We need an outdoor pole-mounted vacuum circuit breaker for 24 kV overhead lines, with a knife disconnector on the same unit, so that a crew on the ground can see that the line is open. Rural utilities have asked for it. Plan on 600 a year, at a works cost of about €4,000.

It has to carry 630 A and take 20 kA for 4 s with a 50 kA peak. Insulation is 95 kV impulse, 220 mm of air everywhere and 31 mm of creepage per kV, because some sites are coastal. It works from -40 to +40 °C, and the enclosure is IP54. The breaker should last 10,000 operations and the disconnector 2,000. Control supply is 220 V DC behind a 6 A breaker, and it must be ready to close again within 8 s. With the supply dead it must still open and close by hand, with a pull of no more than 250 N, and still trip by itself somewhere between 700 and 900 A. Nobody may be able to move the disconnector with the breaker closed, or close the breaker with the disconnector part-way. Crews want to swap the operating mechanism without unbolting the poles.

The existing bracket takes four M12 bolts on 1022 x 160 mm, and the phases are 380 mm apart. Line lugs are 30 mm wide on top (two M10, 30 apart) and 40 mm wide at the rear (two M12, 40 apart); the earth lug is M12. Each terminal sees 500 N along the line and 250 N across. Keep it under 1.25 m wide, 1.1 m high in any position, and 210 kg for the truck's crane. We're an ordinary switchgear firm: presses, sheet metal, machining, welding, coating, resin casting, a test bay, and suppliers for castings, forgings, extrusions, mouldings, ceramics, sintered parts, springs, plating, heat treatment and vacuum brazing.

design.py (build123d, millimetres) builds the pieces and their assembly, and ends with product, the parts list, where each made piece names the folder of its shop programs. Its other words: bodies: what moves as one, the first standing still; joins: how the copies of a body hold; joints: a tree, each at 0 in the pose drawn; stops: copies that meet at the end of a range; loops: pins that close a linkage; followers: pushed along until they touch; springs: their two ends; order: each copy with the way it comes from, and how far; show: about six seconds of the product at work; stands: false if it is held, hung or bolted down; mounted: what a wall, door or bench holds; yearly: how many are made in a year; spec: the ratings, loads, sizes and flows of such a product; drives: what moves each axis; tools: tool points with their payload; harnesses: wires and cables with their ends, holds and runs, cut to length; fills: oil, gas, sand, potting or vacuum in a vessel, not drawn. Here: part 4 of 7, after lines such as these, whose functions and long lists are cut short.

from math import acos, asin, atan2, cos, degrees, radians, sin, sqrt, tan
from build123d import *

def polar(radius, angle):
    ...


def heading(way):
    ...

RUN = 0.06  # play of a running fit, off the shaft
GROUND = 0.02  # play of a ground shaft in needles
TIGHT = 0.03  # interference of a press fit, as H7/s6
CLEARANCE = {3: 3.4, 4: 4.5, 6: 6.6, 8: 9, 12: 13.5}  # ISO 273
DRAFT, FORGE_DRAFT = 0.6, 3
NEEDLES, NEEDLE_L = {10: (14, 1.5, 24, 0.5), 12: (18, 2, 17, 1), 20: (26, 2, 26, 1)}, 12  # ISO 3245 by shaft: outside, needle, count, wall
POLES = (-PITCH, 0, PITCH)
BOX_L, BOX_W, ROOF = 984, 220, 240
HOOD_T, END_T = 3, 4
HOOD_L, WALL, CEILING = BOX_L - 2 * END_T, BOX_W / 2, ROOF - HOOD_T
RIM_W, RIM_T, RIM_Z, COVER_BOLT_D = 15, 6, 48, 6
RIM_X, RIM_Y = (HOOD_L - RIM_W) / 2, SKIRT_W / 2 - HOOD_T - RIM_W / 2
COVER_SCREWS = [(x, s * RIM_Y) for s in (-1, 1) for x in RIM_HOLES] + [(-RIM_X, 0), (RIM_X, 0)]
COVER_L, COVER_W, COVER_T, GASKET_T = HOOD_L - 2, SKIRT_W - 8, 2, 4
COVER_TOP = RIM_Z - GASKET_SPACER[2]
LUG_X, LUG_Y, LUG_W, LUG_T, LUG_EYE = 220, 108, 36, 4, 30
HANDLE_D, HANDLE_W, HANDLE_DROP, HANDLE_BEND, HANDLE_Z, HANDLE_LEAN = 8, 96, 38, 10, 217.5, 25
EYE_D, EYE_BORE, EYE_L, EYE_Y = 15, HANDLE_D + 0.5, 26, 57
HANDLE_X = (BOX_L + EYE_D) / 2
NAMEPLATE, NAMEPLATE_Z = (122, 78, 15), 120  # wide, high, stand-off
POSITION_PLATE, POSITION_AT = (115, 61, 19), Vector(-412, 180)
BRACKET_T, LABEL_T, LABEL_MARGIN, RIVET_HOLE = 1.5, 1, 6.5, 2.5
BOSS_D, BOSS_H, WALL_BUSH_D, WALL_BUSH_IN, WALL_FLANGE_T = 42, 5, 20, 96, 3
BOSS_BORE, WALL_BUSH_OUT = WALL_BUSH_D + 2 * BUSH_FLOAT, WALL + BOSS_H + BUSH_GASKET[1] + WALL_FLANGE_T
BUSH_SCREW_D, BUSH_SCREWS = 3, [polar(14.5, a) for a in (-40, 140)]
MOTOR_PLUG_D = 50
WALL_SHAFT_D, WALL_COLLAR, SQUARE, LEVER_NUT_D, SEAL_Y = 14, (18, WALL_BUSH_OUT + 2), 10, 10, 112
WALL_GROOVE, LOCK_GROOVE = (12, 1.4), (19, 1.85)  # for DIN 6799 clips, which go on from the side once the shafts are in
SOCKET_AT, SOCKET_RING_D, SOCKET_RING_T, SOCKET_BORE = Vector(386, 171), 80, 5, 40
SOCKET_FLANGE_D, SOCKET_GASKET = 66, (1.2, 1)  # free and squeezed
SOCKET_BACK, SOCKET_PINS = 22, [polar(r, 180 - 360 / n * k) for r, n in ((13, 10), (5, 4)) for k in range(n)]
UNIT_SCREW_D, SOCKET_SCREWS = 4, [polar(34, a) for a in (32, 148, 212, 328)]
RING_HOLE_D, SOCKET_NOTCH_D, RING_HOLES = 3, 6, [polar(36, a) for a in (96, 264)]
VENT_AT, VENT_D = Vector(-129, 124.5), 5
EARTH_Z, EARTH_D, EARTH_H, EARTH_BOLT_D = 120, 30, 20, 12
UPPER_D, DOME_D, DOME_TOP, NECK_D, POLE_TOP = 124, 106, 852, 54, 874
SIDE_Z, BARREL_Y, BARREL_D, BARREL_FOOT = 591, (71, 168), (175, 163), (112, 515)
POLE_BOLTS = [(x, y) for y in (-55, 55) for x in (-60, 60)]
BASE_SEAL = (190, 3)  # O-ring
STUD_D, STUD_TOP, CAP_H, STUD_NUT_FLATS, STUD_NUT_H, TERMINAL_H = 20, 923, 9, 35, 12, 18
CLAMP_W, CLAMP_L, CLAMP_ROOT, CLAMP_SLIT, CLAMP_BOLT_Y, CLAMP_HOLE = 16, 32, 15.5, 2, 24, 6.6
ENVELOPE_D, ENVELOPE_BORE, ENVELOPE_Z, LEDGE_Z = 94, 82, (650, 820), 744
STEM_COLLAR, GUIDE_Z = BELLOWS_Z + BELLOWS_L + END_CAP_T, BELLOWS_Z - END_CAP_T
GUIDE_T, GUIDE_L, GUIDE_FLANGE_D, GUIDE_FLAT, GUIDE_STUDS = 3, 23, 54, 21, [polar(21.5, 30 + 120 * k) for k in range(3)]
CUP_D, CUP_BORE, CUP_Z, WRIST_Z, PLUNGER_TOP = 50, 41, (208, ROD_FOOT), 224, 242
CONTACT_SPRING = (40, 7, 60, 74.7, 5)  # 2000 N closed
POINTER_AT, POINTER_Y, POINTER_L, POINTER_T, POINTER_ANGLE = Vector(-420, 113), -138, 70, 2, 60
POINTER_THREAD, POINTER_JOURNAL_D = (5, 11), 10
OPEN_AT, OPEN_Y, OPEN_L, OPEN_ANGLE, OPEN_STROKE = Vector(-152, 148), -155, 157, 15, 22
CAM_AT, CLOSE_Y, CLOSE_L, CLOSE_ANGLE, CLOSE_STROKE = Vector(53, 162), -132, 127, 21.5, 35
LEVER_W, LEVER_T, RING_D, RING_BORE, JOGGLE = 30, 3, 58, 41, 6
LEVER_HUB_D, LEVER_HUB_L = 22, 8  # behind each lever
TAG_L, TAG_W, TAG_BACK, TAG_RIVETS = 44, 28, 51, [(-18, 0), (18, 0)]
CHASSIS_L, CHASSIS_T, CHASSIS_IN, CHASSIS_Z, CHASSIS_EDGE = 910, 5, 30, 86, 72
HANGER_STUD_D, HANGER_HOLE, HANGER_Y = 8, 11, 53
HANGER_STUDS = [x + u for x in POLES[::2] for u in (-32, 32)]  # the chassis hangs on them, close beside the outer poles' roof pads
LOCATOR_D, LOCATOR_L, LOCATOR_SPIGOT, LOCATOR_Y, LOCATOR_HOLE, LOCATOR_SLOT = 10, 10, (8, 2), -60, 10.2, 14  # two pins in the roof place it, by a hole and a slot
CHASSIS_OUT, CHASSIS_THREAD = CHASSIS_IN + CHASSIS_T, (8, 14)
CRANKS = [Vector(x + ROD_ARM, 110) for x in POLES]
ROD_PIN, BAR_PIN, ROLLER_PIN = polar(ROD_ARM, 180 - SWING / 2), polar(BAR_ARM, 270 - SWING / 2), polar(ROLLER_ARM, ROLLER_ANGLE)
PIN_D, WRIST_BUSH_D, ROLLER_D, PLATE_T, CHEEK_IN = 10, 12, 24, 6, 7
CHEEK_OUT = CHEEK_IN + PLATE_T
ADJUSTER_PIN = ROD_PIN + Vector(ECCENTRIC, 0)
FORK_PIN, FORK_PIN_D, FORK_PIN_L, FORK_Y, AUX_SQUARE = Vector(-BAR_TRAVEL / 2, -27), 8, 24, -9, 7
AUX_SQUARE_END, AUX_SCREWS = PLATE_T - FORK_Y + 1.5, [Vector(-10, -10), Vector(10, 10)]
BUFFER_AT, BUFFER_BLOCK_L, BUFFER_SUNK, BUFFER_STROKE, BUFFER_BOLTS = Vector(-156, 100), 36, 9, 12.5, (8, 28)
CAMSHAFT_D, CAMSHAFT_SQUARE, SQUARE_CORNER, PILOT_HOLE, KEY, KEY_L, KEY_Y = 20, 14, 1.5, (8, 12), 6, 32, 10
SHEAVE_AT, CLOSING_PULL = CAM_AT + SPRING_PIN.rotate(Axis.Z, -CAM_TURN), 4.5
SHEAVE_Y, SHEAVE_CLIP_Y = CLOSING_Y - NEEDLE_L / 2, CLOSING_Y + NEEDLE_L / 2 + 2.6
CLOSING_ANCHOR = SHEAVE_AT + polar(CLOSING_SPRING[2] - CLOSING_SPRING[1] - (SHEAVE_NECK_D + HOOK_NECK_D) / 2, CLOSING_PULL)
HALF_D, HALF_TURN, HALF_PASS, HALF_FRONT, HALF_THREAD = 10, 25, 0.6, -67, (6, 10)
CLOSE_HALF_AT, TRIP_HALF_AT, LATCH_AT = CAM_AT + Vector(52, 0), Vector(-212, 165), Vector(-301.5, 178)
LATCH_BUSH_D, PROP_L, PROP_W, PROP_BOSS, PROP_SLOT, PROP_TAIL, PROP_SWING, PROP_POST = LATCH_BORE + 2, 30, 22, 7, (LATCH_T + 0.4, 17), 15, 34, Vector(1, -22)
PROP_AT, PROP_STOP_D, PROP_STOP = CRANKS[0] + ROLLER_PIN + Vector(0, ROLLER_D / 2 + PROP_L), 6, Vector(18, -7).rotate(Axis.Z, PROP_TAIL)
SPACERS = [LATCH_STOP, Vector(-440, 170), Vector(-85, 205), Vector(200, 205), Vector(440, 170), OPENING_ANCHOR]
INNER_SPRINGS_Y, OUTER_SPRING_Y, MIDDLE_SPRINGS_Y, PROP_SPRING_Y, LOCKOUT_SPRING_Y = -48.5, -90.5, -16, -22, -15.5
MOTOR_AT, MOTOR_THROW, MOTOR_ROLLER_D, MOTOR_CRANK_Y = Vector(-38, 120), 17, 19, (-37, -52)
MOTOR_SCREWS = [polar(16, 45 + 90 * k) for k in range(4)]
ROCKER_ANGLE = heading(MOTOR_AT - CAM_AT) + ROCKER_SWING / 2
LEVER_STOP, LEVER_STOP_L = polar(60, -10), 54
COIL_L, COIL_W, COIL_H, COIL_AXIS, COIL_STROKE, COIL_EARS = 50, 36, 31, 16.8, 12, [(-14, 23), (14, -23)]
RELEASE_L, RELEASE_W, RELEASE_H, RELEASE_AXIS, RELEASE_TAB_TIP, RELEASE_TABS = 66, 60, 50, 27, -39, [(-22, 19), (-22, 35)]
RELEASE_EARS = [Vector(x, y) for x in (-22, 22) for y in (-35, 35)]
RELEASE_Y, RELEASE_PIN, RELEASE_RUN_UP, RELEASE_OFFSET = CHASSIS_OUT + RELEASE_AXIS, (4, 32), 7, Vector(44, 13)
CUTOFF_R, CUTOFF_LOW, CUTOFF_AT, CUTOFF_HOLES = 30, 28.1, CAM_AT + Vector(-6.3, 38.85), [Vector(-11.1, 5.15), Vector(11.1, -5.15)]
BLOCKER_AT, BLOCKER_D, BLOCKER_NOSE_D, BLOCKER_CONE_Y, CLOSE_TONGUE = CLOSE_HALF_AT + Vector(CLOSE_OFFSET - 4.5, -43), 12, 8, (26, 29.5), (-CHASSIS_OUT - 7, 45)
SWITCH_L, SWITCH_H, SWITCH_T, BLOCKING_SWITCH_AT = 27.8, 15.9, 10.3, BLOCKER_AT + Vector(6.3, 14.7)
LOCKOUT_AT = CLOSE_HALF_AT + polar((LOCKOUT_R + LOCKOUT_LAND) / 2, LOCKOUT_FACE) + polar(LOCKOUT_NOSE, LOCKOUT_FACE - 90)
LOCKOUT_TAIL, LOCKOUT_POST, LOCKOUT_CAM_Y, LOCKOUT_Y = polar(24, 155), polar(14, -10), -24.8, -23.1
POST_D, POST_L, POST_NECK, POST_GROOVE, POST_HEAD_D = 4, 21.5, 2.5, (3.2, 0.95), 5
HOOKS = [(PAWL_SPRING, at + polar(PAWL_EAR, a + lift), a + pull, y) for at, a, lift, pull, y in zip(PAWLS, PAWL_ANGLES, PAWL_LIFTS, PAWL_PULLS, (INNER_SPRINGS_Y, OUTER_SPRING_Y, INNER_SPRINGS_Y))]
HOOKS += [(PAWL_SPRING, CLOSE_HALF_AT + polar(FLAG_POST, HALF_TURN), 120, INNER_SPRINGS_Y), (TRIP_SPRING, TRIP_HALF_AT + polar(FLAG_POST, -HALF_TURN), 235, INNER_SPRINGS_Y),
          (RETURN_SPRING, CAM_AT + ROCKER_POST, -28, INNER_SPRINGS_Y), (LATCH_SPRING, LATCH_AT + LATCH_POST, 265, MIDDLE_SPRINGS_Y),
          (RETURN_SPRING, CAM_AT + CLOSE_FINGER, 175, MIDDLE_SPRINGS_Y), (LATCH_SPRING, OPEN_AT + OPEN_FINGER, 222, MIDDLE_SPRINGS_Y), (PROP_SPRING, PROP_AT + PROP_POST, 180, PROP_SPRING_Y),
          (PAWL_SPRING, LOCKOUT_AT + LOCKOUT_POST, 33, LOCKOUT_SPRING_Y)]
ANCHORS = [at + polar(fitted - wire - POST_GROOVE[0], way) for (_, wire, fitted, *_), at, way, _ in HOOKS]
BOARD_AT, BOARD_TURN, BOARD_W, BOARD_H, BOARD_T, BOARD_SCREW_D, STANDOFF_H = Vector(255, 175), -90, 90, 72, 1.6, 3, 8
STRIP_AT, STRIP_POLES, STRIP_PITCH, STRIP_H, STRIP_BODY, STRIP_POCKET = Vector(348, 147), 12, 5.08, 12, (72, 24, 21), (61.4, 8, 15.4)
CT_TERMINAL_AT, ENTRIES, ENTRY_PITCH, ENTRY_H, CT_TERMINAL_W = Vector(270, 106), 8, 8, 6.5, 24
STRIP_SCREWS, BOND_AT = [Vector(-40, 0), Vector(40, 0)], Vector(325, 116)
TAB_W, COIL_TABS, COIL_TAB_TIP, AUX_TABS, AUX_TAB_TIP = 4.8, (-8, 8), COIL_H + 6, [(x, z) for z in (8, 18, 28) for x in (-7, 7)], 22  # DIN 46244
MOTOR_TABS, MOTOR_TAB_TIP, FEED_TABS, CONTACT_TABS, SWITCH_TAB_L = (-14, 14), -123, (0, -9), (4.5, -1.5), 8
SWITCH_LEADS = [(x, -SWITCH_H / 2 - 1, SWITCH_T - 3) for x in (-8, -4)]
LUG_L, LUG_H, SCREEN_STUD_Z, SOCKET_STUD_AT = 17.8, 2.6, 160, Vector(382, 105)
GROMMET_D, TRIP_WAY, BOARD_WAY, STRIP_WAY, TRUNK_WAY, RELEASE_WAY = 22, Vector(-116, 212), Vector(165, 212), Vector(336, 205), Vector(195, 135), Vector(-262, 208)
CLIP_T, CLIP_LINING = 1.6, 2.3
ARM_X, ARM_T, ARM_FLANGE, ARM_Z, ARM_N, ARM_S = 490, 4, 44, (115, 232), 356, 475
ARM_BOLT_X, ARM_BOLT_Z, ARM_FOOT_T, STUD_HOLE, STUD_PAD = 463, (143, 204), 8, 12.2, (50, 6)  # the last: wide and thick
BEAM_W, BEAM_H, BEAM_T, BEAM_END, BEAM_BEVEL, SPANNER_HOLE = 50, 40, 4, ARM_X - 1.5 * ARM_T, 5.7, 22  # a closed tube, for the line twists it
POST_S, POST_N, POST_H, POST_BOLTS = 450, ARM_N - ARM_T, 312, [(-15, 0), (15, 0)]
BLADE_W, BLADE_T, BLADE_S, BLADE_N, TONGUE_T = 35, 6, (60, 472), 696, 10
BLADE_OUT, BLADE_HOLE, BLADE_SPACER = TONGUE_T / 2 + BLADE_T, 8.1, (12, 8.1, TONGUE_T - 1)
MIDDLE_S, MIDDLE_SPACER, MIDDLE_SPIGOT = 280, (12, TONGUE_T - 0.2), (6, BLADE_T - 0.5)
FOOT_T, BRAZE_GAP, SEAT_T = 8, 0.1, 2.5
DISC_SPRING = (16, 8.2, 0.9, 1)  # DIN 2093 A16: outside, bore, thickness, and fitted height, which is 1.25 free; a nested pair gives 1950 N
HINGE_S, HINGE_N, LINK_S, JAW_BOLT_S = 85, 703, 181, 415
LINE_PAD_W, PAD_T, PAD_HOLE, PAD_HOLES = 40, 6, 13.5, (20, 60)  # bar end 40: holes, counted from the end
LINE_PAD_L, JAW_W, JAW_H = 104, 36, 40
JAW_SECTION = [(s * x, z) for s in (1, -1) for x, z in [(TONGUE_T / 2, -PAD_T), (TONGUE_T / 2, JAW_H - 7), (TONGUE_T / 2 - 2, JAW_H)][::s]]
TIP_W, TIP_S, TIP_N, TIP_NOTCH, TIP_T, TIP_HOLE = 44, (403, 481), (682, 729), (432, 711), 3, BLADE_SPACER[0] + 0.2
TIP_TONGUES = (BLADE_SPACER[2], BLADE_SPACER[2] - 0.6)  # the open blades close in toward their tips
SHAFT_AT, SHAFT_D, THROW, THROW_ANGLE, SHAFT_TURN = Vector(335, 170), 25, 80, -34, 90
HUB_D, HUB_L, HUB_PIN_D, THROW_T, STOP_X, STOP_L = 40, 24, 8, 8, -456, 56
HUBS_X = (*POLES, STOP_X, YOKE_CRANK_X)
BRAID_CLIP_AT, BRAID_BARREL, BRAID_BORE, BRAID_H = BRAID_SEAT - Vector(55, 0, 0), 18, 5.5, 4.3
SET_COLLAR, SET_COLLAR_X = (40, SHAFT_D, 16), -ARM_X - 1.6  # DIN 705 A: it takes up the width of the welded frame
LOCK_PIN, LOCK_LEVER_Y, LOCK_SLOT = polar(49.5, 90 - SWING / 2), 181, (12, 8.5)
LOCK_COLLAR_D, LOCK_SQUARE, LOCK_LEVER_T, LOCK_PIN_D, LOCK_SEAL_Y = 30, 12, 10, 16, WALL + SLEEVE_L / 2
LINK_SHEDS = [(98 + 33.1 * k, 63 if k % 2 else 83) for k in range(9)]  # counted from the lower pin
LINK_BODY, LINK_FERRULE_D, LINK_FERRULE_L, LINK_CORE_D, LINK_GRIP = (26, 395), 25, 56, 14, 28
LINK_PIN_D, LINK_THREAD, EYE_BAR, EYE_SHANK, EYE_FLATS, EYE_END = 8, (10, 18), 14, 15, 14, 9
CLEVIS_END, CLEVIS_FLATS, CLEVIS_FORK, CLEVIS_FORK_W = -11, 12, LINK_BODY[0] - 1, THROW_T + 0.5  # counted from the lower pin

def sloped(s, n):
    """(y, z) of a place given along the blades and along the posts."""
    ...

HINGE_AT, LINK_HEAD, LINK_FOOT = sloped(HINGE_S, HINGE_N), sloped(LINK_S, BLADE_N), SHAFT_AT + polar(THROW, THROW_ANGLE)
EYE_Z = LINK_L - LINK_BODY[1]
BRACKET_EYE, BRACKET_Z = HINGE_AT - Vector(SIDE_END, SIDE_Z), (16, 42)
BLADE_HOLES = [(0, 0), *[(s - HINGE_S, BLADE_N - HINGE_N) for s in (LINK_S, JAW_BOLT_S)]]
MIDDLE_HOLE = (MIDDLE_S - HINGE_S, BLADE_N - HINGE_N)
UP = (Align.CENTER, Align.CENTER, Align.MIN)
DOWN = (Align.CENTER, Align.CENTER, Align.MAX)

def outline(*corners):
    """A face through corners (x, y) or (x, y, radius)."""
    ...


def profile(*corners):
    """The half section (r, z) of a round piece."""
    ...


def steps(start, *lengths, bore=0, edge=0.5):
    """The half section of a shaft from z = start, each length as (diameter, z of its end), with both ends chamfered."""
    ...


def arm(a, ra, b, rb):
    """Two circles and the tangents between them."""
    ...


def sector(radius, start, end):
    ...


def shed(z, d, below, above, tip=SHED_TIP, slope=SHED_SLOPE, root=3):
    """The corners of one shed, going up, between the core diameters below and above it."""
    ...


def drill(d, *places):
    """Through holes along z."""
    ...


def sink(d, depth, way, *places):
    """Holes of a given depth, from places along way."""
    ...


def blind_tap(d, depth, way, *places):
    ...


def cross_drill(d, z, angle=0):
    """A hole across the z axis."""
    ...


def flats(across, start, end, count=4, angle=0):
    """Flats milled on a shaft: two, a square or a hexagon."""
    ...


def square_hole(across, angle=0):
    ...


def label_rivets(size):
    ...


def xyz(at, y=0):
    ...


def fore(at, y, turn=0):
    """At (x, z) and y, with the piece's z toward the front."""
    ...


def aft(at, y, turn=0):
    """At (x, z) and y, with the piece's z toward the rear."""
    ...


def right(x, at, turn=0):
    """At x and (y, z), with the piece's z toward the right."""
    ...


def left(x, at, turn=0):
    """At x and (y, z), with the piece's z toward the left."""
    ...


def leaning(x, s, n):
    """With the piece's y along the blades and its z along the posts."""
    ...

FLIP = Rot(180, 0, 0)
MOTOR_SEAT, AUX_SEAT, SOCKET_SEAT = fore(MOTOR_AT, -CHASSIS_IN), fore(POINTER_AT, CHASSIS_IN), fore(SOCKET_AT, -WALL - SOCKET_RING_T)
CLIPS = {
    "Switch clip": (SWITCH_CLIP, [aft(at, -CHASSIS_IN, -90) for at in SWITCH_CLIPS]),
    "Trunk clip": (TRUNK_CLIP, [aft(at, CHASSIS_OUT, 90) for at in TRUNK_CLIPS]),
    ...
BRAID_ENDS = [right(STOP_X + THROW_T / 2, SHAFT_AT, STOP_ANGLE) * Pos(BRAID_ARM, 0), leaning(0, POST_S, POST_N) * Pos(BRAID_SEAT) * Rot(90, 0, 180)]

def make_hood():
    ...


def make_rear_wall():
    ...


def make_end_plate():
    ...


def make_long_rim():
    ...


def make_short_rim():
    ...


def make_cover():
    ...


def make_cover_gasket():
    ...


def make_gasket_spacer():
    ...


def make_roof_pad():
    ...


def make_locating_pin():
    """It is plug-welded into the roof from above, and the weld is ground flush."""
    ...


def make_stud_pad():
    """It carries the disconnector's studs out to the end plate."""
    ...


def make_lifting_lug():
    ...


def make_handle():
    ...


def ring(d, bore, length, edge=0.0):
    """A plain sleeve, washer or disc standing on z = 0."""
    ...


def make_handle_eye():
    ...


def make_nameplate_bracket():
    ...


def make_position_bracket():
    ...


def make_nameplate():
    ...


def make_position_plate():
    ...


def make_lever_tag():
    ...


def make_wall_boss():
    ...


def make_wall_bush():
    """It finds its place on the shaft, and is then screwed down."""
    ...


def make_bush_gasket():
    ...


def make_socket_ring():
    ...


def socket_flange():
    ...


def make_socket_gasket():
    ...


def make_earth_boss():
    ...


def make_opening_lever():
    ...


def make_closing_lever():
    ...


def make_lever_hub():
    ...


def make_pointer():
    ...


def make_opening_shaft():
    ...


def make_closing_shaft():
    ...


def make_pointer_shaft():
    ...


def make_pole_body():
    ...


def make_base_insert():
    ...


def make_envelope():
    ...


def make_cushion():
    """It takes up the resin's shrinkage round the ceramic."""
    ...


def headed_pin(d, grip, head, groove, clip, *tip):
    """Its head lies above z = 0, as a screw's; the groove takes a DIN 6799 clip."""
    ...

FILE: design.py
def make_line_pad():
    with BuildPart() as pad:
        with BuildSketch():
            Circle(24)
            add(outline((-LINE_PAD_W / 2, 0), (LINE_PAD_W / 2, 0), (LINE_PAD_W / 2, LINE_PAD_L, 2), (-LINE_PAD_W / 2, LINE_PAD_L, 2)))
            Rectangle(TONGUE_T + 2 * BRAZE_GAP, JAW_W + 2 * BRAZE_GAP, mode=Mode.SUBTRACT)  # the jaw is brazed into this slot
        extrude(amount=PAD_T)
        drill(CLEARANCE[8], *POST_BOLTS)
        drill(PAD_HOLE, *[(0, LINE_PAD_L - s) for s in PAD_HOLES])
    return pad.part


def make_jaw_tongue():
    with BuildPart() as tongue:  # its bevels lead the blades on
        extrude(profile(*JAW_SECTION), JAW_W / 2, both=True)
    return tongue.part


def make_hinge_foot():
    low, high = BRACKET_Z
    with BuildPart() as foot:
        with BuildSketch():
            add(outline((-16, -16, 6), (16, -16, 6), (16, high + 8, 6), (-16, high + 8, 6)))
            with Locations((0, (low + high) / 2)):
                Rectangle(TONGUE_T + 2 * BRAZE_GAP, high - low + 2 * BRAZE_GAP, mode=Mode.SUBTRACT)
        extrude(amount=FOOT_T)
        drill(13, (0, 0))
    return foot.part


def make_hinge_bracket():
    """Lies as (y, z) about the side conductor's end; its root is brazed into the foot."""
    (y, z, _), (low, high) = BRACKET_EYE, BRACKET_Z
    with BuildPart() as bracket:
        extrude(outline((0, low), (y + 16, low, 8), (y + 16, z + 8, 8), (y - 6, z + 15, 10), (FOOT_T, high + 3), (FOOT_T, high), (0, high)), TONGUE_T)
        drill(BLADE_HOLE, BRACKET_EYE)
    return bracket.part


def make_blade():
    with BuildPart() as blade:
        with BuildSketch():
            with Locations((sum(BLADE_S) / 2 - HINGE_S, BLADE_N - HINGE_N)):
                RectangleRounded(BLADE_S[1] - BLADE_S[0], BLADE_W, 3)
        extrude(amount=BLADE_T)
        drill(BLADE_HOLE, *BLADE_HOLES)
    return blade.part


def make_left_blade():
    with BuildPart() as blade:
        add(make_blade())
        drill(MIDDLE_SPIGOT[0], MIDDLE_HOLE)
    return blade.part


def make_middle_spacer():
    """A fault current draws the blades together. They land on it in mid-span, and so their tips press harder on the jaw."""
    spigot, length = MIDDLE_SPIGOT
    with BuildPart() as pillar:
        revolve(steps(-length, (spigot + TIGHT, 0), MIDDLE_SPACER, edge=0.3))
    return pillar.part


def make_blade_spacer():
    return ring(*BLADE_SPACER, 0.3)  # keeps the open blades apart for the jaw, and is clear of the closed ones


def make_spring_seat():
    with BuildPart() as seat:  # its spigot centres the jaw spring on the bolt
        revolve(steps(-8, (BLADE_SPACER[0], 0), (20, SEAT_T), bore=BLADE_SPACER[1], edge=0.3))
    return seat.part


def tip_block():
    """The tip cover's outside, about the jaw bolt; y runs along the blades."""
    with BuildPart() as block:
        with BuildSketch(Plane.XY.offset(TIP_N[0] - BLADE_N)):
            with Locations((0, sum(TIP_S) / 2 - JAW_BOLT_S)):
                Rectangle(TIP_W, TIP_S[1] - TIP_S[0])
        extrude(amount=TIP_N[1] - TIP_N[0], taper=1)
        fillet(block.edges().group_by(Axis.Z)[-1].sort_by(Axis.Y)[1:], 2)
    return block.part


def make_tip_cover():
    (y0, y1), (z0, z1) = [s - JAW_BOLT_S for s in TIP_S], [n - BLADE_N for n in TIP_N]
    y, z, ceiling = TIP_NOTCH[0] - JAW_BOLT_S, TIP_NOTCH[1] - BLADE_N, z1 - TIP_T
    ribs = [(0, y0 + 6), (0, y1 - 10)]
    with BuildPart() as cover:
        add(tip_block())
        with BuildSketch(Plane.XY.offset(z0)):
            Rectangle(TIP_W - 2 * TIP_T, 2 * (y1 - TIP_T))
        core = extrude(amount=ceiling - z0, taper=1, mode=Mode.PRIVATE)
        add(core.fillet(TIP_T / 3, core.edges() - core.edges().group_by(Axis.Z)[0]), mode=Mode.SUBTRACT)
        extrude(Plane.YZ * outline((y0, z0), (y + 0.5, z0), (y - 0.5, z, 1), (y0, z)), TIP_W, both=True, mode=Mode.SUBTRACT)
        # Two ribs sit on the blades and reach between them, and the spacer passes through a web
        tongues = [((wide, 1.8), [rib], BLADE_W / 2 - 3) for wide, rib in zip(TIP_TONGUES, ribs)]
        for size, places, end in (((2 * BLADE_OUT + 4, 1.8), ribs, BLADE_W / 2), *tongues, ((2, 19), [(0, 0.5)], -10)):
            with BuildSketch(Plane.XY.offset(ceiling)), Locations(*places):
                Rectangle(*size)
            extrude(amount=end - ceiling, taper=DRAFT)
        fillet([edge for root in cover.faces().filter_by(Plane.XY).sort_by(Axis.Z)[-2].inner_wires() for edge in root.edges()], TIP_T / 4)
        cross_drill(TIP_HOLE, 0)
    return cover.part


def make_link_clevis():
    top = LINK_BODY[0] + LINK_FERRULE_L
    with BuildPart() as clevis:
        revolve(steps(CLEVIS_END, (LINK_FERRULE_D, top), edge=1))
        flats(2 * BLADE_OUT, CLEVIS_END, CLEVIS_FLATS, count=2, angle=90)
        with Locations((0, 0, CLEVIS_FORK)):
            Box(LINK_FERRULE_D, CLEVIS_FORK_W, CLEVIS_FORK - CLEVIS_END, align=DOWN, mode=Mode.SUBTRACT)
        cross_drill(LINK_PIN_D, 0, 90)
        sink(LINK_CORE_D, LINK_GRIP, (0, 0, -1), (0, 0, top))
    return clevis.part


def make_link_ferrule():
    with BuildPart() as ferrule:
        revolve(steps(-LINK_FERRULE_L, (LINK_FERRULE_D, 0)))
        sink(LINK_CORE_D, LINK_GRIP, (0, 0, 1), (0, 0, -LINK_FERRULE_L))
        blind_tap(*LINK_THREAD, (0, 0, -1), (0, 0, 0))
    return ferrule.part


def make_link_core():
    return ring(LINK_CORE_D, 0, LINK_BODY[1] - LINK_BODY[0] - 2 * (LINK_FERRULE_L - LINK_GRIP))


def make_link_sheds():
    low, high = LINK_BODY
    cores = [23] * 8 + [34, 34]
    sheds = [c for k, (z, d) in enumerate(LINK_SHEDS) for c in shed(z, d, cores[k], cores[k + 1], tip=2.5, slope=10, root=1.5)]
    with BuildPart() as housing:
        revolve(profile((0, low), (17, low), (17, low + LINK_FERRULE_L + 4, 2), (cores[0] / 2, low + LINK_FERRULE_L + 6, 1.5), *sheds, (17, high, 1), (0, high)))
        revolve(steps(low, (LINK_FERRULE_D, low + LINK_FERRULE_L), (LINK_CORE_D, high - LINK_FERRULE_L), (LINK_FERRULE_D, high), edge=0), mode=Mode.SUBTRACT)
    return housing.part


def make_link_pin():
    return headed_pin(LINK_PIN_D - RUN, 2 * BLADE_OUT, 14, 6, 0.7)


def make_link_eye():
    with BuildPart() as end:
        revolve(steps(-EYE_SHANK, (LINK_THREAD[0], EYE_SHANK), (EYE_BAR, EYE_Z + EYE_END), edge=1))
        flats(THROW_T, EYE_FLATS, EYE_Z + EYE_END, count=2, angle=90)
        cross_drill(LINK_PIN_D, EYE_Z, 90)
    return end.part


# ---- Standard parts
HEX = {4: (7, 2.8, 3.2), 5: (8, 3.5, 4.7), 6: (10, 4, 5.2), 8: (13, 5.3, 6.8), 10: (16, 6.4, 8.4), 12: (18, 7.5, 10.8)}  # across flats, head, nut
WASHER = {3: (7, 3.2, 0.5), 4: (9, 4.3, 0.8), 5: (15, 5.3, 1.2), 6: (12, 6.4, 1.6), 8: (16, 8.4, 1.6), 10: (20, 10.5, 2), 12: (24, 13, 2.5)}
CONICAL = {8: (18, 8.4, 2), 10: (23, 10.5, 2.5), 12: (29, 13, 3)}  # DIN 6796, pressed flat
SPLIT = {5: (9.2, 5.1, 1.2), 6: (11.8, 6.1, 1.6), 8: (14.8, 8.1, 2), 10: (18.1, 10.2, 2.2), 12: (21.1, 12.2, 2.5)}  # DIN 127, pressed flat
E_CLIP = {6: (12, 0.7), 8: (16, 1), 12: (23, 1.3), 19: (37, 1.75)}  # DIN 6799 by groove: outside, thickness


def hexagon(across, high, bore=0):
    corner = across / sqrt(3)
    drop = 0.58 * (corner - across / 2)
    with BuildPart() as nut:
        revolve(profile((bore / 2, 0), (across / 2 - 0.1, 0), (corner, drop), (corner, high - drop), (across / 2 - 0.1, high), (bore / 2, high)))
        with BuildSketch():
            RegularPolygon(corner - 0.01, 6)
        extrude(amount=high, mode=Mode.INTERSECT)
    return nut.part


def hex_bolt(d, length):
    with BuildPart() as bolt:
        add(hexagon(*HEX[d][:2]))
        revolve(steps(-length, (d, 1)))
    return bolt.part


def hex_nut(d):
    return hexagon(HEX[d][0], HEX[d][2], d)


def lock_nut(d):
    with BuildPart() as nut:  # ISO 7040 and ISO 10511
        add(hex_nut(d))
        revolve(steps(d - 2, {4: (6.6, 5), 6: (9.4, 7), 8: (12.2, 9.2)}[d], bore=d))
    return nut.part


def flange_nut(d):
    (flange, edge), across = {6: (14.2, 1.1), 8: (17.9, 1.2), 12: (26, 1.8)}[d], HEX[d][0]
    with BuildPart() as nut:  # DIN 6923; the teeth under it lock it and bite through paint
        add(hexagon(across, d, d))
        revolve(profile((d / 2, 0), (flange / 2, 0), (flange / 2, edge), (d / 2, edge + 0.22 * (flange - d))))
    return nut.part


def dome_nut():
    with BuildPart() as nut:  # DIN 1587 M10
        add(hexagon(16, 8))
        revolve(profile((0, 7), (7.6, 7), (7.6, 20, 7.5), (0, 20)))
        sink(10, 12, (0, 0, 1), (0, 0, 0))
    return nut.part


def socket_screw(section, top, key):
    with BuildPart() as screw:
        revolve(section)
        with BuildSketch(Plane.XY.offset(top)):
            RegularPolygon(key / 2, 6, major_radius=False)
        extrude(amount=-0.65 * key, mode=Mode.SUBTRACT)
    return screw.part


def cap_screw(d, length):
    head, key = {2.5: (4.5, 2), 3: (5.5, 2.5), 4: (7, 3), 5: (8.5, 4), 10: (16, 8), 12: (18, 10)}[d]
    return socket_screw(steps(-length, (d, 0), (head, d), edge=0.1 * d), d, key)


def sunk_screw(d, length):
    return socket_screw(profile((0, -length), (d / 2, -length), (d / 2, -0.62 * d), (1.12 * d, 0), (0, 0)), 0, {4: 2.5, 8: 5}[d])


def pan_screw(d, length):
    head, high = 1.9 * d, 0.74 * d
    with BuildPart() as screw:  # ISO 7045
        revolve(profile((0, -length), (0.38 * d, -length), (d / 2, 0.12 * d - length), (d / 2, 0), (head / 2, 0), (head / 2, high, 0.4 * d), (0, high)))
        with Locations((0, 0, high)):
            for turn in (0, 90):
                Box(0.9 * d, 0.2 * d, d / 2, rotation=(0, 0, turn), align=DOWN, mode=Mode.SUBTRACT)
    return screw.part


def make_standoff():
    with BuildPart() as pillar:
        add(hexagon(5.5, STANDOFF_H))
        revolve(steps(-6, (BOARD_SCREW_D, 1), edge=0.3))
        sink(BOARD_SCREW_D, 6, (0, 0, -1), (0, 0, STANDOFF_H))
    return pillar.part


def e_clip(groove):
    outside, thick = E_CLIP[groove]
    with BuildPart() as clip:
        add(ring(outside, groove, thick))
        extrude(sector(outside, 50, 130), thick, mode=Mode.SUBTRACT)
    return clip.part

def make_interlock_circlip():
    groove = LOCK_GROOVE[0]
    outside, thick = E_CLIP[groove]
    with BuildPart() as clip:  # it springs between its three lugs
        add(e_clip(groove))
        for start in (160, 285):
            extrude(sector(0.39 * outside, start, start + 95), thick, mode=Mode.SUBTRACT)
    return clip.part


def circlip(groove, outside, thick):
    with BuildPart() as clip:
        add(ring(outside, groove, thick))
        extrude(sector(outside, 82, 98), thick, mode=Mode.SUBTRACT)
    return clip.part


def turned(section):
    with BuildPart() as piece:
        revolve(section)
    return piece.part


def flanged_bush(bore, d, length, flange, thick):
    return turned(steps(thick - length, (d, 0), (flange, thick), bore=bore, edge=0))


def needle_cup(shaft):
    outside, needle, _, wall = NEEDLES[shaft]
    with BuildPart() as cup:
        Cylinder(outside / 2, NEEDLE_L)
        fillet(cup.edges().filter_by(GeomType.CIRCLE), 0.8 * wall)  # drawn and rolled over
        Cylinder(outside / 2 - wall, NEEDLE_L - 2 * wall, mode=Mode.SUBTRACT)
        Cylinder(shaft / 2 + 0.2 * needle, NEEDLE_L, mode=Mode.SUBTRACT)  # the lips keep the cage in
    return Pos(0, 0, NEEDLE_L / 2) * cup.part


def needle_cage(shaft):
    _, needle, count, wall = NEEDLES[shaft]
    middle, room = (shaft + needle) / 2, NEEDLE_L - 2 * wall
    with BuildPart() as cage:
        Cylinder(middle + 0.25 * needle, room - 0.2)
        Cylinder(middle - 0.2 * needle, room, mode=Mode.SUBTRACT)
        with PolarLocations(middle, count):
            Cylinder(needle / 2 - 0.01, room - 0.4 * needle - 0.6)
    return Pos(0, 0, NEEDLE_L / 2) * cage.part


def needle_row(shaft):
    _, needle, _, wall = NEEDLES[shaft]
    return Pos(0, 0, wall + 0.1) * ring(shaft + 2 * needle - GROUND, shaft + GROUND, NEEDLE_L - 2 * wall - 0.2)


def lock_washer(d):
    outside, bore, thick = SPLIT[d]
    with BuildPart() as washer:
        add(ring(outside, bore, thick))
        with Locations(Location((outside / 2, 0, thick / 2), (30, 0, 0))):
            Box(outside, 0.5, 8, mode=Mode.SUBTRACT)
    return washer.part


def disc_spring(outside, bore, thick, high):
    return turned(profile((outside / 2, 0), (outside / 2, thick), (bore / 2, high), (bore / 2, high - thick)))


def blind_rivet(grip):
    return turned(profile((0, -grip - 2), (1.7, -grip - 2, 0.8), (1.7, -grip), (1.2, -grip), (1.2, 0), (2.5, 0), (2, 0.8, 0.6), (0, 0.8)))


def o_ring(bore, cord):
    with BuildPart() as seal:
        Torus((bore + cord) / 2, cord / 2)
    return seal.part


def make_set_collar():
    with BuildPart() as collar:
        add(ring(*SET_COLLAR, 0.5))
        sink(8, SET_COLLAR[0], (1, 0, 0), (0, 0, SET_COLLAR[2] / 2))
    return collar.part


def make_cam_key():
    with BuildPart() as key:
        with BuildSketch():
            SlotOverall(KEY_L, KEY)
        extrude(amount=KEY)
    return key.part


# ---- Bought units
def make_motor_case():
    with BuildPart() as case:
        revolve(steps(-119, (13, -117), (41.8, -50), (42, 0), (25, 2.5)))
        sink(4, 8, (0, 0, -1), *MOTOR_SCREWS)
        sink(8.1, 10.5, (0, 0, -1), (0, 0, 2.5))
        with Locations(*[(x, 0, MOTOR_TAB_TIP) for x in MOTOR_TABS]):
            Box(0.5, TAB_W, 6, align=UP)  # terminals
    return case.part


def make_motor_shaft():
    with BuildPart() as shaft:
        revolve(steps(-8, (8, 22)))
        flats(6, 6, 22, count=1, angle=180)
    return shaft.part


def make_solenoid_case():
    with BuildPart() as case:
        Box(COIL_L, COIL_W, 2, align=UP)
        with Locations(*COIL_EARS):
            Box(10, 10, 2, align=UP)
            Hole(2.25)
        with Locations((1 - COIL_L / 2, 0), (COIL_L / 2 - 1, 0)):
            Box(2, COIL_W, COIL_H, align=UP)
        with Locations(Plane((0, 0, COIL_AXIS), z_dir=(1, 0, 0))):
            Cylinder(13.8, COIL_L - 4)
            Hole(2.05)
        sink(12.1, COIL_L, (1, 0, 0), (-10, 0, COIL_AXIS))
        with Locations(*[(x, 0, COIL_TAB_TIP) for x in COIL_TABS]):
            Box(0.8, TAB_W, 7, align=DOWN)
    return case.part


def make_solenoid_plunger():
    with BuildPart() as plunger:
        revolve(Plane((0, 0, COIL_AXIS), z_dir=(1, 0, 0)) * steps(-COIL_L / 2 - 1, (4, COIL_STROKE - 10), (12, 45), (15, 47)), Axis((0, 0, COIL_AXIS), (1, 0, 0)))
    return plunger.part


def make_release_case():
    """A spring in the cap holds the plunger back until the set current flows."""
    along = Plane((0, 0, RELEASE_AXIS), z_dir=(1, 0, 0))
    with BuildPart() as case:
        with BuildSketch():
            RectangleRounded(RELEASE_L, RELEASE_W, 4)
            Rectangle(RELEASE_L - 8, RELEASE_W - 7, mode=Mode.SUBTRACT)
        extrude(amount=RELEASE_H)
        with Locations(*RELEASE_EARS):
            Box(10, 10, 2, align=UP)
            Hole(2.25)
        with Locations(along):
            Cylinder(26, RELEASE_L - 8)
        with Locations(along.offset(RELEASE_L / 2)):
            Cylinder(16, 16, align=UP)
        sink(4.1, RELEASE_L, (-1, 0, 0), along.origin)
        sink(28.2, 46.2 + COIL_STROKE, (1, 0, 0), along.offset(-11.1).origin)
        with Locations(*[(RELEASE_TAB_TIP, y, z) for y, z in RELEASE_TABS]):
            Box(7, 0.8, TAB_W, align=(Align.MIN, Align.CENTER, Align.CENTER))
    return case.part


def make_release_plunger():
    tip = RELEASE_PIN[0] / 2 + RELEASE_RUN_UP - RELEASE_OFFSET.X
    with BuildPart() as plunger:
        revolve(Plane((0, 0, RELEASE_AXIS), z_dir=(1, 0, 0)) * steps(tip, (4, COIL_STROKE - 11), (28, COIL_STROKE + 35), edge=0.2), Axis((0, 0, RELEASE_AXIS), (1, 0, 0)))
    return plunger.part


def microswitch():
    with BuildPart() as body:
        with BuildSketch():
            RectangleRounded(SWITCH_L, SWITCH_H, 1)
        extrude(amount=SWITCH_T)
        drill(3.1, *CUTOFF_HOLES)
        with Locations((0, 0, SWITCH_T)):
            Box(14, 8, 0.5, mode=Mode.SUBTRACT)
        sink(3.4, 6, (0, -1, 0), (6.3, SWITCH_H / 2, SWITCH_T / 2))
    return body.part


def make_cutoff_switch():
    with BuildPart() as body:
        add(microswitch())
        with Locations(*[(x, -(SWITCH_H + SWITCH_TAB_L) / 2, SWITCH_T / 2) for x in FEED_TABS]):
            Box(0.5, SWITCH_TAB_L, TAB_W)  # the feeds of the two contacts
        with Locations(*[((SWITCH_L + SWITCH_TAB_L) / 2, y, SWITCH_T / 2) for y in CONTACT_TABS]):
            Box(SWITCH_TAB_L, 0.5, TAB_W)  # normally closed, normally open
    return body.part


def make_leaded_switch():
    with BuildPart() as body:
        add(microswitch())
        with Locations(*[Plane(at, z_dir=(0, 1, 0)) for at in SWITCH_LEADS]):
            Cylinder(1.8, 1, align=UP)  # the leads are potted in here
    return body.part


def make_cutoff_button():
    with BuildPart() as button:
        with Locations(Location((6.3, 10.75, 5.15), (90, 0, 0))):
            Cylinder(1.6, 6, align=UP)
        fillet(button.edges().group_by(Axis.Y)[-1], 1)
    return button.part


def make_auxiliary_switch():
    with BuildPart() as case:
        with BuildSketch():
            RectangleRounded(30, 30, 3)
        extrude(amount=36)
        drill(12.1, (0, 0))
        sink(4, 10, (0, 0, 1), *AUX_SCREWS)
        with Locations(*[(x, AUX_TAB_TIP - 4, z) for x, z in AUX_TABS]):
            Box(TAB_W, 8, 0.8)  # a pair of tabs for each of three contacts
    return case.part


def make_auxiliary_rotor():
    with BuildPart() as rotor:
        Cylinder(6, CHASSIS_IN - FORK_Y - 0.1, align=UP)
        square_hole(AUX_SQUARE + 0.1)
    return rotor.part


def make_buffer_body():
    with BuildPart() as body:
        revolve(steps(-69, (11, -63.4), (14, -3), (11, 0), edge=0))
        flats(10.4, -69, -64.8, count=2, angle=90)
        sink(5, 24.1, (0, 0, -1), (0, 0, 0))
    return body.part


def make_buffer_rod():
    return turned(profile((0, -9.6), (2.4, -9.6), (2.4, 15.5), (5, 15.5), (5, 19), (3.5, 20.5), (0, 20.5)))


def make_grommet():
    return turned(steps(-2, (GROMMET_D + 5, 0), (GROMMET_D, CHASSIS_T), (GROMMET_D + 1.6, CHASSIS_T + 2), bore=GROMMET_D - 5))


def make_rod_grommet():
    return turned(steps(-HOOD_T - 2, (BLOCKER_D + 8, -HOOD_T), (BLOCKER_D + 6.4, 0), (BLOCKER_D + 12, 2.5), bore=BLOCKER_D - 0.1))


def make_motor_plug():
    return turned(steps(-HOOD_T - 2, (MOTOR_PLUG_D + 2, -HOOD_T), (MOTOR_PLUG_D + 0.4, 0), (MOTOR_PLUG_D + 8, 2.5)))


def p_clip(bore, reach, screw):
    with BuildPart() as clip:
        with BuildSketch(Plane.XZ):
            Rectangle(reach + screw, CLIP_T, align=(Align.MIN, Align.MIN))
            with Locations((0, bore / 2 + CLIP_LINING)):
                Circle(bore / 2 + 1.5)
                Circle(bore / 2, mode=Mode.SUBTRACT)
        extrude(amount=6, both=True)
        drill(screw + 0.4, (reach, 0))
    return clip.part


def ring_lug(d):
    with BuildPart() as lug:
        extrude(arm((0, 0), 0.95 * d, (8, 0), 2), 0.8)
        with Locations(Plane((LUG_L, 0, LUG_H), z_dir=(-1, 0, 0))):
            Cylinder(2.45, 10.5, align=UP)
        sink(3.8, 8, (-1, 0, 0), (LUG_L, 0, LUG_H))
        drill(d + 0.3, (0, 0))
    return lug.part


def barrel_mouth(palm, angle):
    return Pos(palm, 0) * Rot(0, -angle, 0) * Pos(BRAID_BARREL, 0, BRAID_H) * Rot(0, 90, 0)


def make_braid_lug(palm, angle):
    with BuildPart() as lug:
        extrude(arm((0, 0), 6.5, (palm, 0), 4), 2)
        with Locations(barrel_mouth(palm, angle)):
            Cylinder(4.25, BRAID_BARREL, align=DOWN)
            Cylinder(BRAID_BORE / 2, 15, align=DOWN, mode=Mode.SUBTRACT)
        drill(6.4, (0, 0))
    return lug.part


def in_row(count, pitch):
    return [pitch * (k - (count - 1) / 2) for k in range(count)]


def make_terminal_strip():
    """Screw clamps above, and below them the header for a plug of 5.08 pitch, which two screws lock."""
    long, wide, high = STRIP_BODY
    poles = in_row(STRIP_POLES, STRIP_PITCH)
    with BuildPart() as strip:
        Box(88, 10, 2.5, align=UP)
        Box(long, wide, high, align=UP)
        with Locations((0, -wide / 2, STRIP_H)):
            Box(*STRIP_POCKET, align=(Align.CENTER, Align.MIN, Align.CENTER), mode=Mode.SUBTRACT)
        sink(2.5, 6, (0, 1, 0), *[(x, -wide / 2, STRIP_H) for x in in_row(2, (STRIP_POLES + 1) * STRIP_PITCH)])
        sink(3.4, 8, (0, -1, 0), *[(x, wide / 2, STRIP_H) for x in poles])
        sink(3.8, 3, (0, 0, -1), *[(x, wide / 2 - 4, high) for x in poles])
        drill(2.7, *STRIP_SCREWS)
    return strip.part


def make_ct_terminal():
    with BuildPart() as block:  # each pole has two entries above and two below, each with its own push button
        Box(88, 10, 2.5, align=UP)
        with GridLocations(2 * ENTRY_PITCH, 1, ENTRIES // 2, 1):
            Box(2 * ENTRY_PITCH - 1, CT_TERMINAL_W, 13, align=UP)
        with GridLocations(ENTRY_PITCH, 12, ENTRIES, 2):
            Box(5, 8, 16, align=UP)
        sink(3.2, CT_TERMINAL_W, (0, 1, 0), *[(x, -CT_TERMINAL_W / 2, ENTRY_H) for x in in_row(ENTRIES, ENTRY_PITCH)])
        drill(2.7, *STRIP_SCREWS)
    return block.part


def make_control_socket():
    with BuildPart() as socket:
        revolve(steps(-SOCKET_BACK, (SOCKET_BORE - 1, 4), (45, 24)))
        extrude(Pos(0, 0, 4) * socket_flange(), SOCKET_GASKET[1] - 4)
        drill(SOCKET_NOTCH_D, *[polar(SOCKET_FLANGE_D / 2, heading(at)) for at in RING_HOLES])
        sink(38, 14, (0, 0, -1), (0, 0, 24))
        with Locations(*[at + Vector(0, 0, 10) for at in SOCKET_PINS]):
            Cylinder(1.2, 10, align=UP)
    return socket.part


def make_socket_cap():
    return turned(profile((22.5, 0), (28.5, 0, 1), (28.5, 9, 2), (26, 10), (25.5, 31, 1.5), (0, 31), (0, 28), (22.5, 28)))


if __name__ == "__main__":
    ORIGIN = Vector(0, 0)
    ends = [Location(), Rot(0, 0, 180)]
    poles = [Pos(x, 0, 0) for x in POLES]
    barrels = [aft(Vector(x, SIDE_Z), 0) for x in POLES]
    walls, interlock = [fore(at, 0) for at in (POINTER_AT, OPEN_AT, CAM_AT)], aft(CRANKS[2], 0)
    lever_seats = [fore(OPEN_AT, OPEN_Y - LEVER_T), fore(CAM_AT, CLOSE_Y - LEVER_T), aft(CRANKS[2], LOCK_LEVER_Y + LOCK_LEVER_T)]
    name_seat, position_seat = right(BOX_L / 2, Vector(0, NAMEPLATE_Z)), fore(POSITION_AT, -WALL)
    earth_seat = left(-BOX_L / 2, Vector(0, EARTH_Z))
    tags = [fore(OPEN_AT, OPEN_Y, OPEN_ANGLE) * Pos(OPEN_L - TAG_BACK, 0, LEVER_T), fore(CAM_AT, CLOSE_Y, CLOSE_ANGLE) * Pos(CLOSE_L - TAG_BACK, 0, LEVER_T + JOGGLE)]
    label_holes = [seat * Pos(x, y, size[2] + LABEL_T) for seat, size in ((name_seat, NAMEPLATE), (position_seat, POSITION_PLATE)) for x, y in label_rivets(size)]
    pole_bolts = [Pos(x + u, v, CEILING - CHASSIS_T) * FLIP for x in POLES for u, v in POLE_BOLTS]
    hanger_studs = [Pos(x, s * HANGER_Y, CEILING) * FLIP for s in (-1, 1) for x in HANGER_STUDS]
    cap_seats = [Pos(x, 0, ENVELOPE_Z[0]) * FLIP for x in POLES] + [Pos(x, 0, ENVELOPE_Z[1]) for x in POLES]
    guide_studs = [Pos(x + at.X, at.Y, GUIDE_Z) * FLIP for x in POLES for at in GUIDE_STUDS]
    cup_floors = [Pos(x, 0, PLUNGER_TOP + CONTACT_SPRING[2]) * FLIP for x in POLES]
    terminal_z = POLE_TOP + CAP_H + STUD_NUT_H
    clamp_at = Vector(CLAMP_BOLT_Y, terminal_z + TERMINAL_H / 2)
    buffer_bolts = [BUFFER_AT + Vector(x, 0) for x in BUFFER_BOLTS]
    chassis_bolts = [aft(at, CHASSIS_OUT) for at in SPACERS[1:] + buffer_bolts] + [fore(at, -CHASSIS_OUT) for at in SPACERS + buffer_bolts + [CLOSING_ANCHOR]] + [aft(OPEN_AT + LEVER_STOP, -CHASSIS_IN)]
    crank_pins = [at + BAR_PIN for at in CRANKS] + [at + ROLLER_PIN for at in CRANKS[:2]]
    adjuster_seats = [fore(at + ADJUSTER_PIN, -CHEEK_OUT) for at in CRANKS]
    half_seats = [face(at, y) for at in (CLOSE_HALF_AT, TRIP_HALF_AT) for face, y in ((fore, -CHASSIS_OUT), (aft, CHASSIS_OUT))]
    bush_screws = [wall * Pos(at) for wall in walls for at in BUSH_SCREWS]
    set_collar = left(SET_COLLAR_X, SHAFT_AT)
    clip_seats = {name: [seat * Pos(sizes[1], 0) for seat in seats] for name, (sizes, seats) in CLIPS.items()}
    clip_studs = clip_seats["Lead clip"] + clip_seats["Loom clip"] + clip_seats["Socket clip"]
    flag_seats = [fore(at, HALF_FRONT) for at in (CLOSE_HALF_AT, TRIP_HALF_AT)]
    moving_posts = [face(at, y) for face, (_, at, _, y) in zip((aft, fore, aft, aft, aft, aft, fore), HOOKS)]
    prop_posts = [fore(PROP_AT + PROP_POST, PROP_SPRING_Y), aft(ANCHORS[-2], PROP_SPRING_Y)]
    lockout_posts = [aft(at, LOCKOUT_SPRING_Y) for at in (LOCKOUT_AT + LOCKOUT_POST, ANCHORS[-1])]
    lockout_pivot = aft(LOCKOUT_AT, PLATE_T - CHASSIS_OUT)
    fixed_posts = [face(at, y) for face, at, (*_, y) in zip((aft, fore, fore, fore, fore, fore, aft, aft, aft), ANCHORS, HOOKS)]
    housings, sheave = [fore(CAM_AT, CHASSIS_IN), aft(CAM_AT, -CHASSIS_IN)], aft(SHEAVE_AT, SHEAVE_Y)
    rollers = [fore(at + ROLLER_PIN, 0) for at in CRANKS[:2]]
    motor, buffer = fore(MOTOR_AT, -CHASSIS_IN, ROCKER_ANGLE + 90), left(BUFFER_AT.X + BUFFER_SUNK, Vector(0, BUFFER_AT.Y))
    motor_crank = fore(MOTOR_AT, MOTOR_CRANK_Y[0], ROCKER_ANGLE + 90)
    posts = [leaning(x, POST_S, POST_N) for x in POLES]
    beam_lugs = [leaning(s * LUG_X, POST_S - BEAM_W / 2, POST_N - BEAM_H / 2) * Rot(90, 0, 90 * s) for s in (-1, 1)]  # the rear slings go here, behind the centre of mass
    post_bolts = [at * Pos(x, y, -ARM_T) * FLIP for at in posts for x, y in POST_BOLTS] + [at * Pos(x, y, POST_H + PAD_T) * Rot(0, 0, 90) for at in posts for x, y in POST_BOLTS]
    links = [right(x, LINK_FOOT, heading(LINK_HEAD - LINK_FOOT) - 90) * Rot(-90, 0, 0) for x in POLES]
    hubs = [right(x + THROW_T / 2, SHAFT_AT, THROW_ANGLE) for x in HUBS_X]
    hinge_sides, jaw_sides = [[right(x + BLADE_OUT, at) for x in POLES] + [left(x - BLADE_OUT, at) for x in POLES] for at in (HINGE_AT, sloped(JAW_BOLT_S, BLADE_N))]
    hinge_stack = WASHER[8][2] + sum(DISC_SPRING[2:])
    braid_studs = [BRAID_ENDS[1], *clip_seats["Braid clip"]]

    def each(places, piece, z=0):
        return [place * Pos(0, 0, z) * piece for place in places]

    def clips(name):
        sizes, seats = CLIPS[name]
        return each(seats, p_clip(*sizes))

    def hung(sizes, at, way, y, neck=POST_GROOVE[0]):
        return Plane(xyz(at - polar((neck + sizes[1]) / 2, way), y), x_dir=xyz(polar(1, way + 90)), z_dir=xyz(polar(1, way))).location

    def hooked(sizes):
        return [hung(*hook) for hook in HOOKS if hook[0] == sizes]

    washers = {d: ring(*sizes) for d, sizes in WASHER.items()}
    tip_cover = make_tip_cover()

    assembly = Compound(children=[
        Location() * make_hood(),  # Hood-1
        Location() * make_rear_wall(),  # Rear wall-1
        *each([end * Pos(HOOD_L / 2, 0, 0) for end in ends], make_end_plate()),  # End plate
        *each([end * Pos(0, RIM_Y, RIM_Z) for end in ends], make_long_rim()),  # Long rim
        *each([end * Pos(RIM_X, 0, RIM_Z) for end in ends], make_short_rim()),  # Short rim
        *each([end * Pos(x + u, 0, CEILING - CHASSIS_T) for end in ends for x in POLES for u, _ in POLE_BOLTS[2:]], make_roof_pad()),  # Roof pad
        *each([Pos(x, LOCATOR_Y) for x in POLES[::2]], make_locating_pin(), CEILING),  # Locating pin
        *each(hanger_studs, turned(steps(0, (9, 1), (HANGER_STUD_D, 16), edge=0))),  # Chassis stud
        *each(hanger_studs, flange_nut(HANGER_STUD_D), CHASSIS_T),  # Chassis nut
        *each([end * fore(Vector(ARM_BOLT_X, 0), y) for end, y in zip(ends, (WALL - HOOD_T, HOOD_T + STUD_PAD[1] - WALL))], make_stud_pad()),  # Stud pad
        *each([end * Pos(s * LUG_X, -LUG_Y, ROOF) for end in ends for s in (-1, 1)] + beam_lugs, make_lifting_lug()),  # Lifting lug
        *each([end * Pos(HANDLE_X, 0, HANDLE_Z) * Rot(0, -HANDLE_LEAN, 0) for end in ends], make_handle()),  # Handle
        *each([end * aft(Vector(HANDLE_X, HANDLE_Z), y) for end in ends for y in (EYE_Y, -EYE_Y - EYE_L)], make_handle_eye()),  # Handle eye
        name_seat * make_nameplate_bracket(),  # Nameplate bracket-1
        name_seat * Pos(0, 0, NAMEPLATE[2]) * make_nameplate(),  # Nameplate-1
        position_seat * make_position_bracket(),  # Position bracket-1
        position_seat * Pos(0, 0, POSITION_PLATE[2]) * make_position_plate(),  # Position plate-1
        *each(label_holes, blind_rivet(LABEL_T + BRACKET_T)),  # Plate rivet
        *each(walls, make_wall_boss(), WALL),  # Wall boss
        *each(walls, make_wall_bush(), WALL_BUSH_OUT),  # Wall bush

        *each(walls, make_bush_gasket(), WALL + BOSS_H),  # Bush gasket
        *each(bush_screws, washers[3], WALL_BUSH_OUT),  # Bush washer
        *each(bush_screws, pan_screw(BUSH_SCREW_D, 8), WALL_BUSH_OUT + WASHER[3][2]),  # Bush screw
        *each(walls, o_ring(11, 2), SEAL_Y),  # Shaft O-ring
        *each(walls, e_clip(WALL_GROOVE[0]), WALL_BUSH_IN - 0.05 - WALL_GROOVE[1]),  # Shaft circlip
        fore(SOCKET_AT, -WALL) * make_socket_ring(),  # Socket ring-1
        SOCKET_SEAT * make_socket_gasket(),  # Socket gasket-1
        SOCKET_SEAT * make_control_socket(),  # Control socket-1
        SOCKET_SEAT * Pos(0, 0, 4) * make_socket_cap(),  # Socket cap-1
        *each([SOCKET_SEAT * Pos(at) for at in SOCKET_SCREWS], cap_screw(4, 8), 4),  # Socket screw
        *each([aft(VENT_AT, -WALL), Pos(0, 0, COVER_TOP) * FLIP], ring(VENT_D + 3 * TIGHT, 0, 4, 0.3)),  # Breather
        aft(MOTOR_AT, WALL) * make_motor_plug(),  # Motor plug-1
        earth_seat * make_earth_boss(),  # Earth boss-1
        earth_seat * Pos(0, 0, EARTH_H) * ring(*CONICAL[12]),  # Earth washer-1
        earth_seat * Pos(0, 0, EARTH_H + CONICAL[12][2]) * hex_bolt(12, 20),  # Earth bolt-1
        Pos(0, 0, COVER_TOP) * make_cover_gasket(),  # Cover gasket-1
        *each([Pos(*at) for at in COVER_SCREWS], make_gasket_spacer(), COVER_TOP),  # Gasket spacer
        Pos(0, 0, COVER_TOP - COVER_T) * make_cover(),  # Cover-1
        *each([Pos(x, y, COVER_TOP - COVER_T) * FLIP for x, y in COVER_SCREWS], hex_bolt(6, 12)),  # Cover bolt
        walls[0] * make_pointer_shaft(),  # Pointer shaft-1
        fore(POINTER_AT, POINTER_Y, POINTER_ANGLE) * make_pointer(),  # Pointer-1
        fore(POINTER_AT, POINTER_Y - POINTER_T) * washers[5],  # Pointer washer-1
        fore(POINTER_AT, POINTER_Y - POINTER_T - 1.2) * pan_screw(POINTER_THREAD[0], 10),  # Pointer screw-1
        walls[1] * make_opening_shaft(),  # Opening shaft-1
        fore(OPEN_AT, OPEN_Y, OPEN_ANGLE) * make_opening_lever(),  # Opening lever-1
        walls[2] * make_closing_shaft(),  # Closing shaft-1
        fore(CAM_AT, CLOSE_Y, CLOSE_ANGLE) * make_closing_lever(),  # Closing lever-1
        *each([fore(OPEN_AT, OPEN_Y, OPEN_ANGLE), fore(CAM_AT, CLOSE_Y, CLOSE_ANGLE)], make_lever_hub(), -LEVER_HUB_L),  # Lever hub
        lever_seats[0] * lock_washer(10),  # Lock washer-1
        *each(lever_seats[1:], washers[10]),  # Lever washer
        *each([lever_seats[0] * Pos(0, 0, 0.2), *lever_seats[1:]], dome_nut(), WASHER[10][2]),  # Lever nut
        *each(tags, make_lever_tag()),  # Lever tag
        *each([tag * Pos(*at) for tag in tags for at in TAG_RIVETS], blind_rivet(LABEL_T + LEVER_T), LABEL_T),  # Tag rivet

        *each(poles, make_pole_body()),  # Pole body
        *each([pole * Pos(*at) for pole in poles for at in POLE_BOLTS], make_base_insert(), ROOF),  # Base insert
        *each(poles, o_ring(*BASE_SEAL), ROOF + 1.15),  # Base O-ring
        *each(pole_bolts, lock_washer(12)),  # Pole washer
        *each(pole_bolts, hex_bolt(12, 30), SPLIT[12][2]),  # Pole bolt
        *each(poles, make_envelope(), ENVELOPE_Z[0]),  # Envelope
        *each(poles, make_cushion(), ENVELOPE_Z[0]),  # Cushion
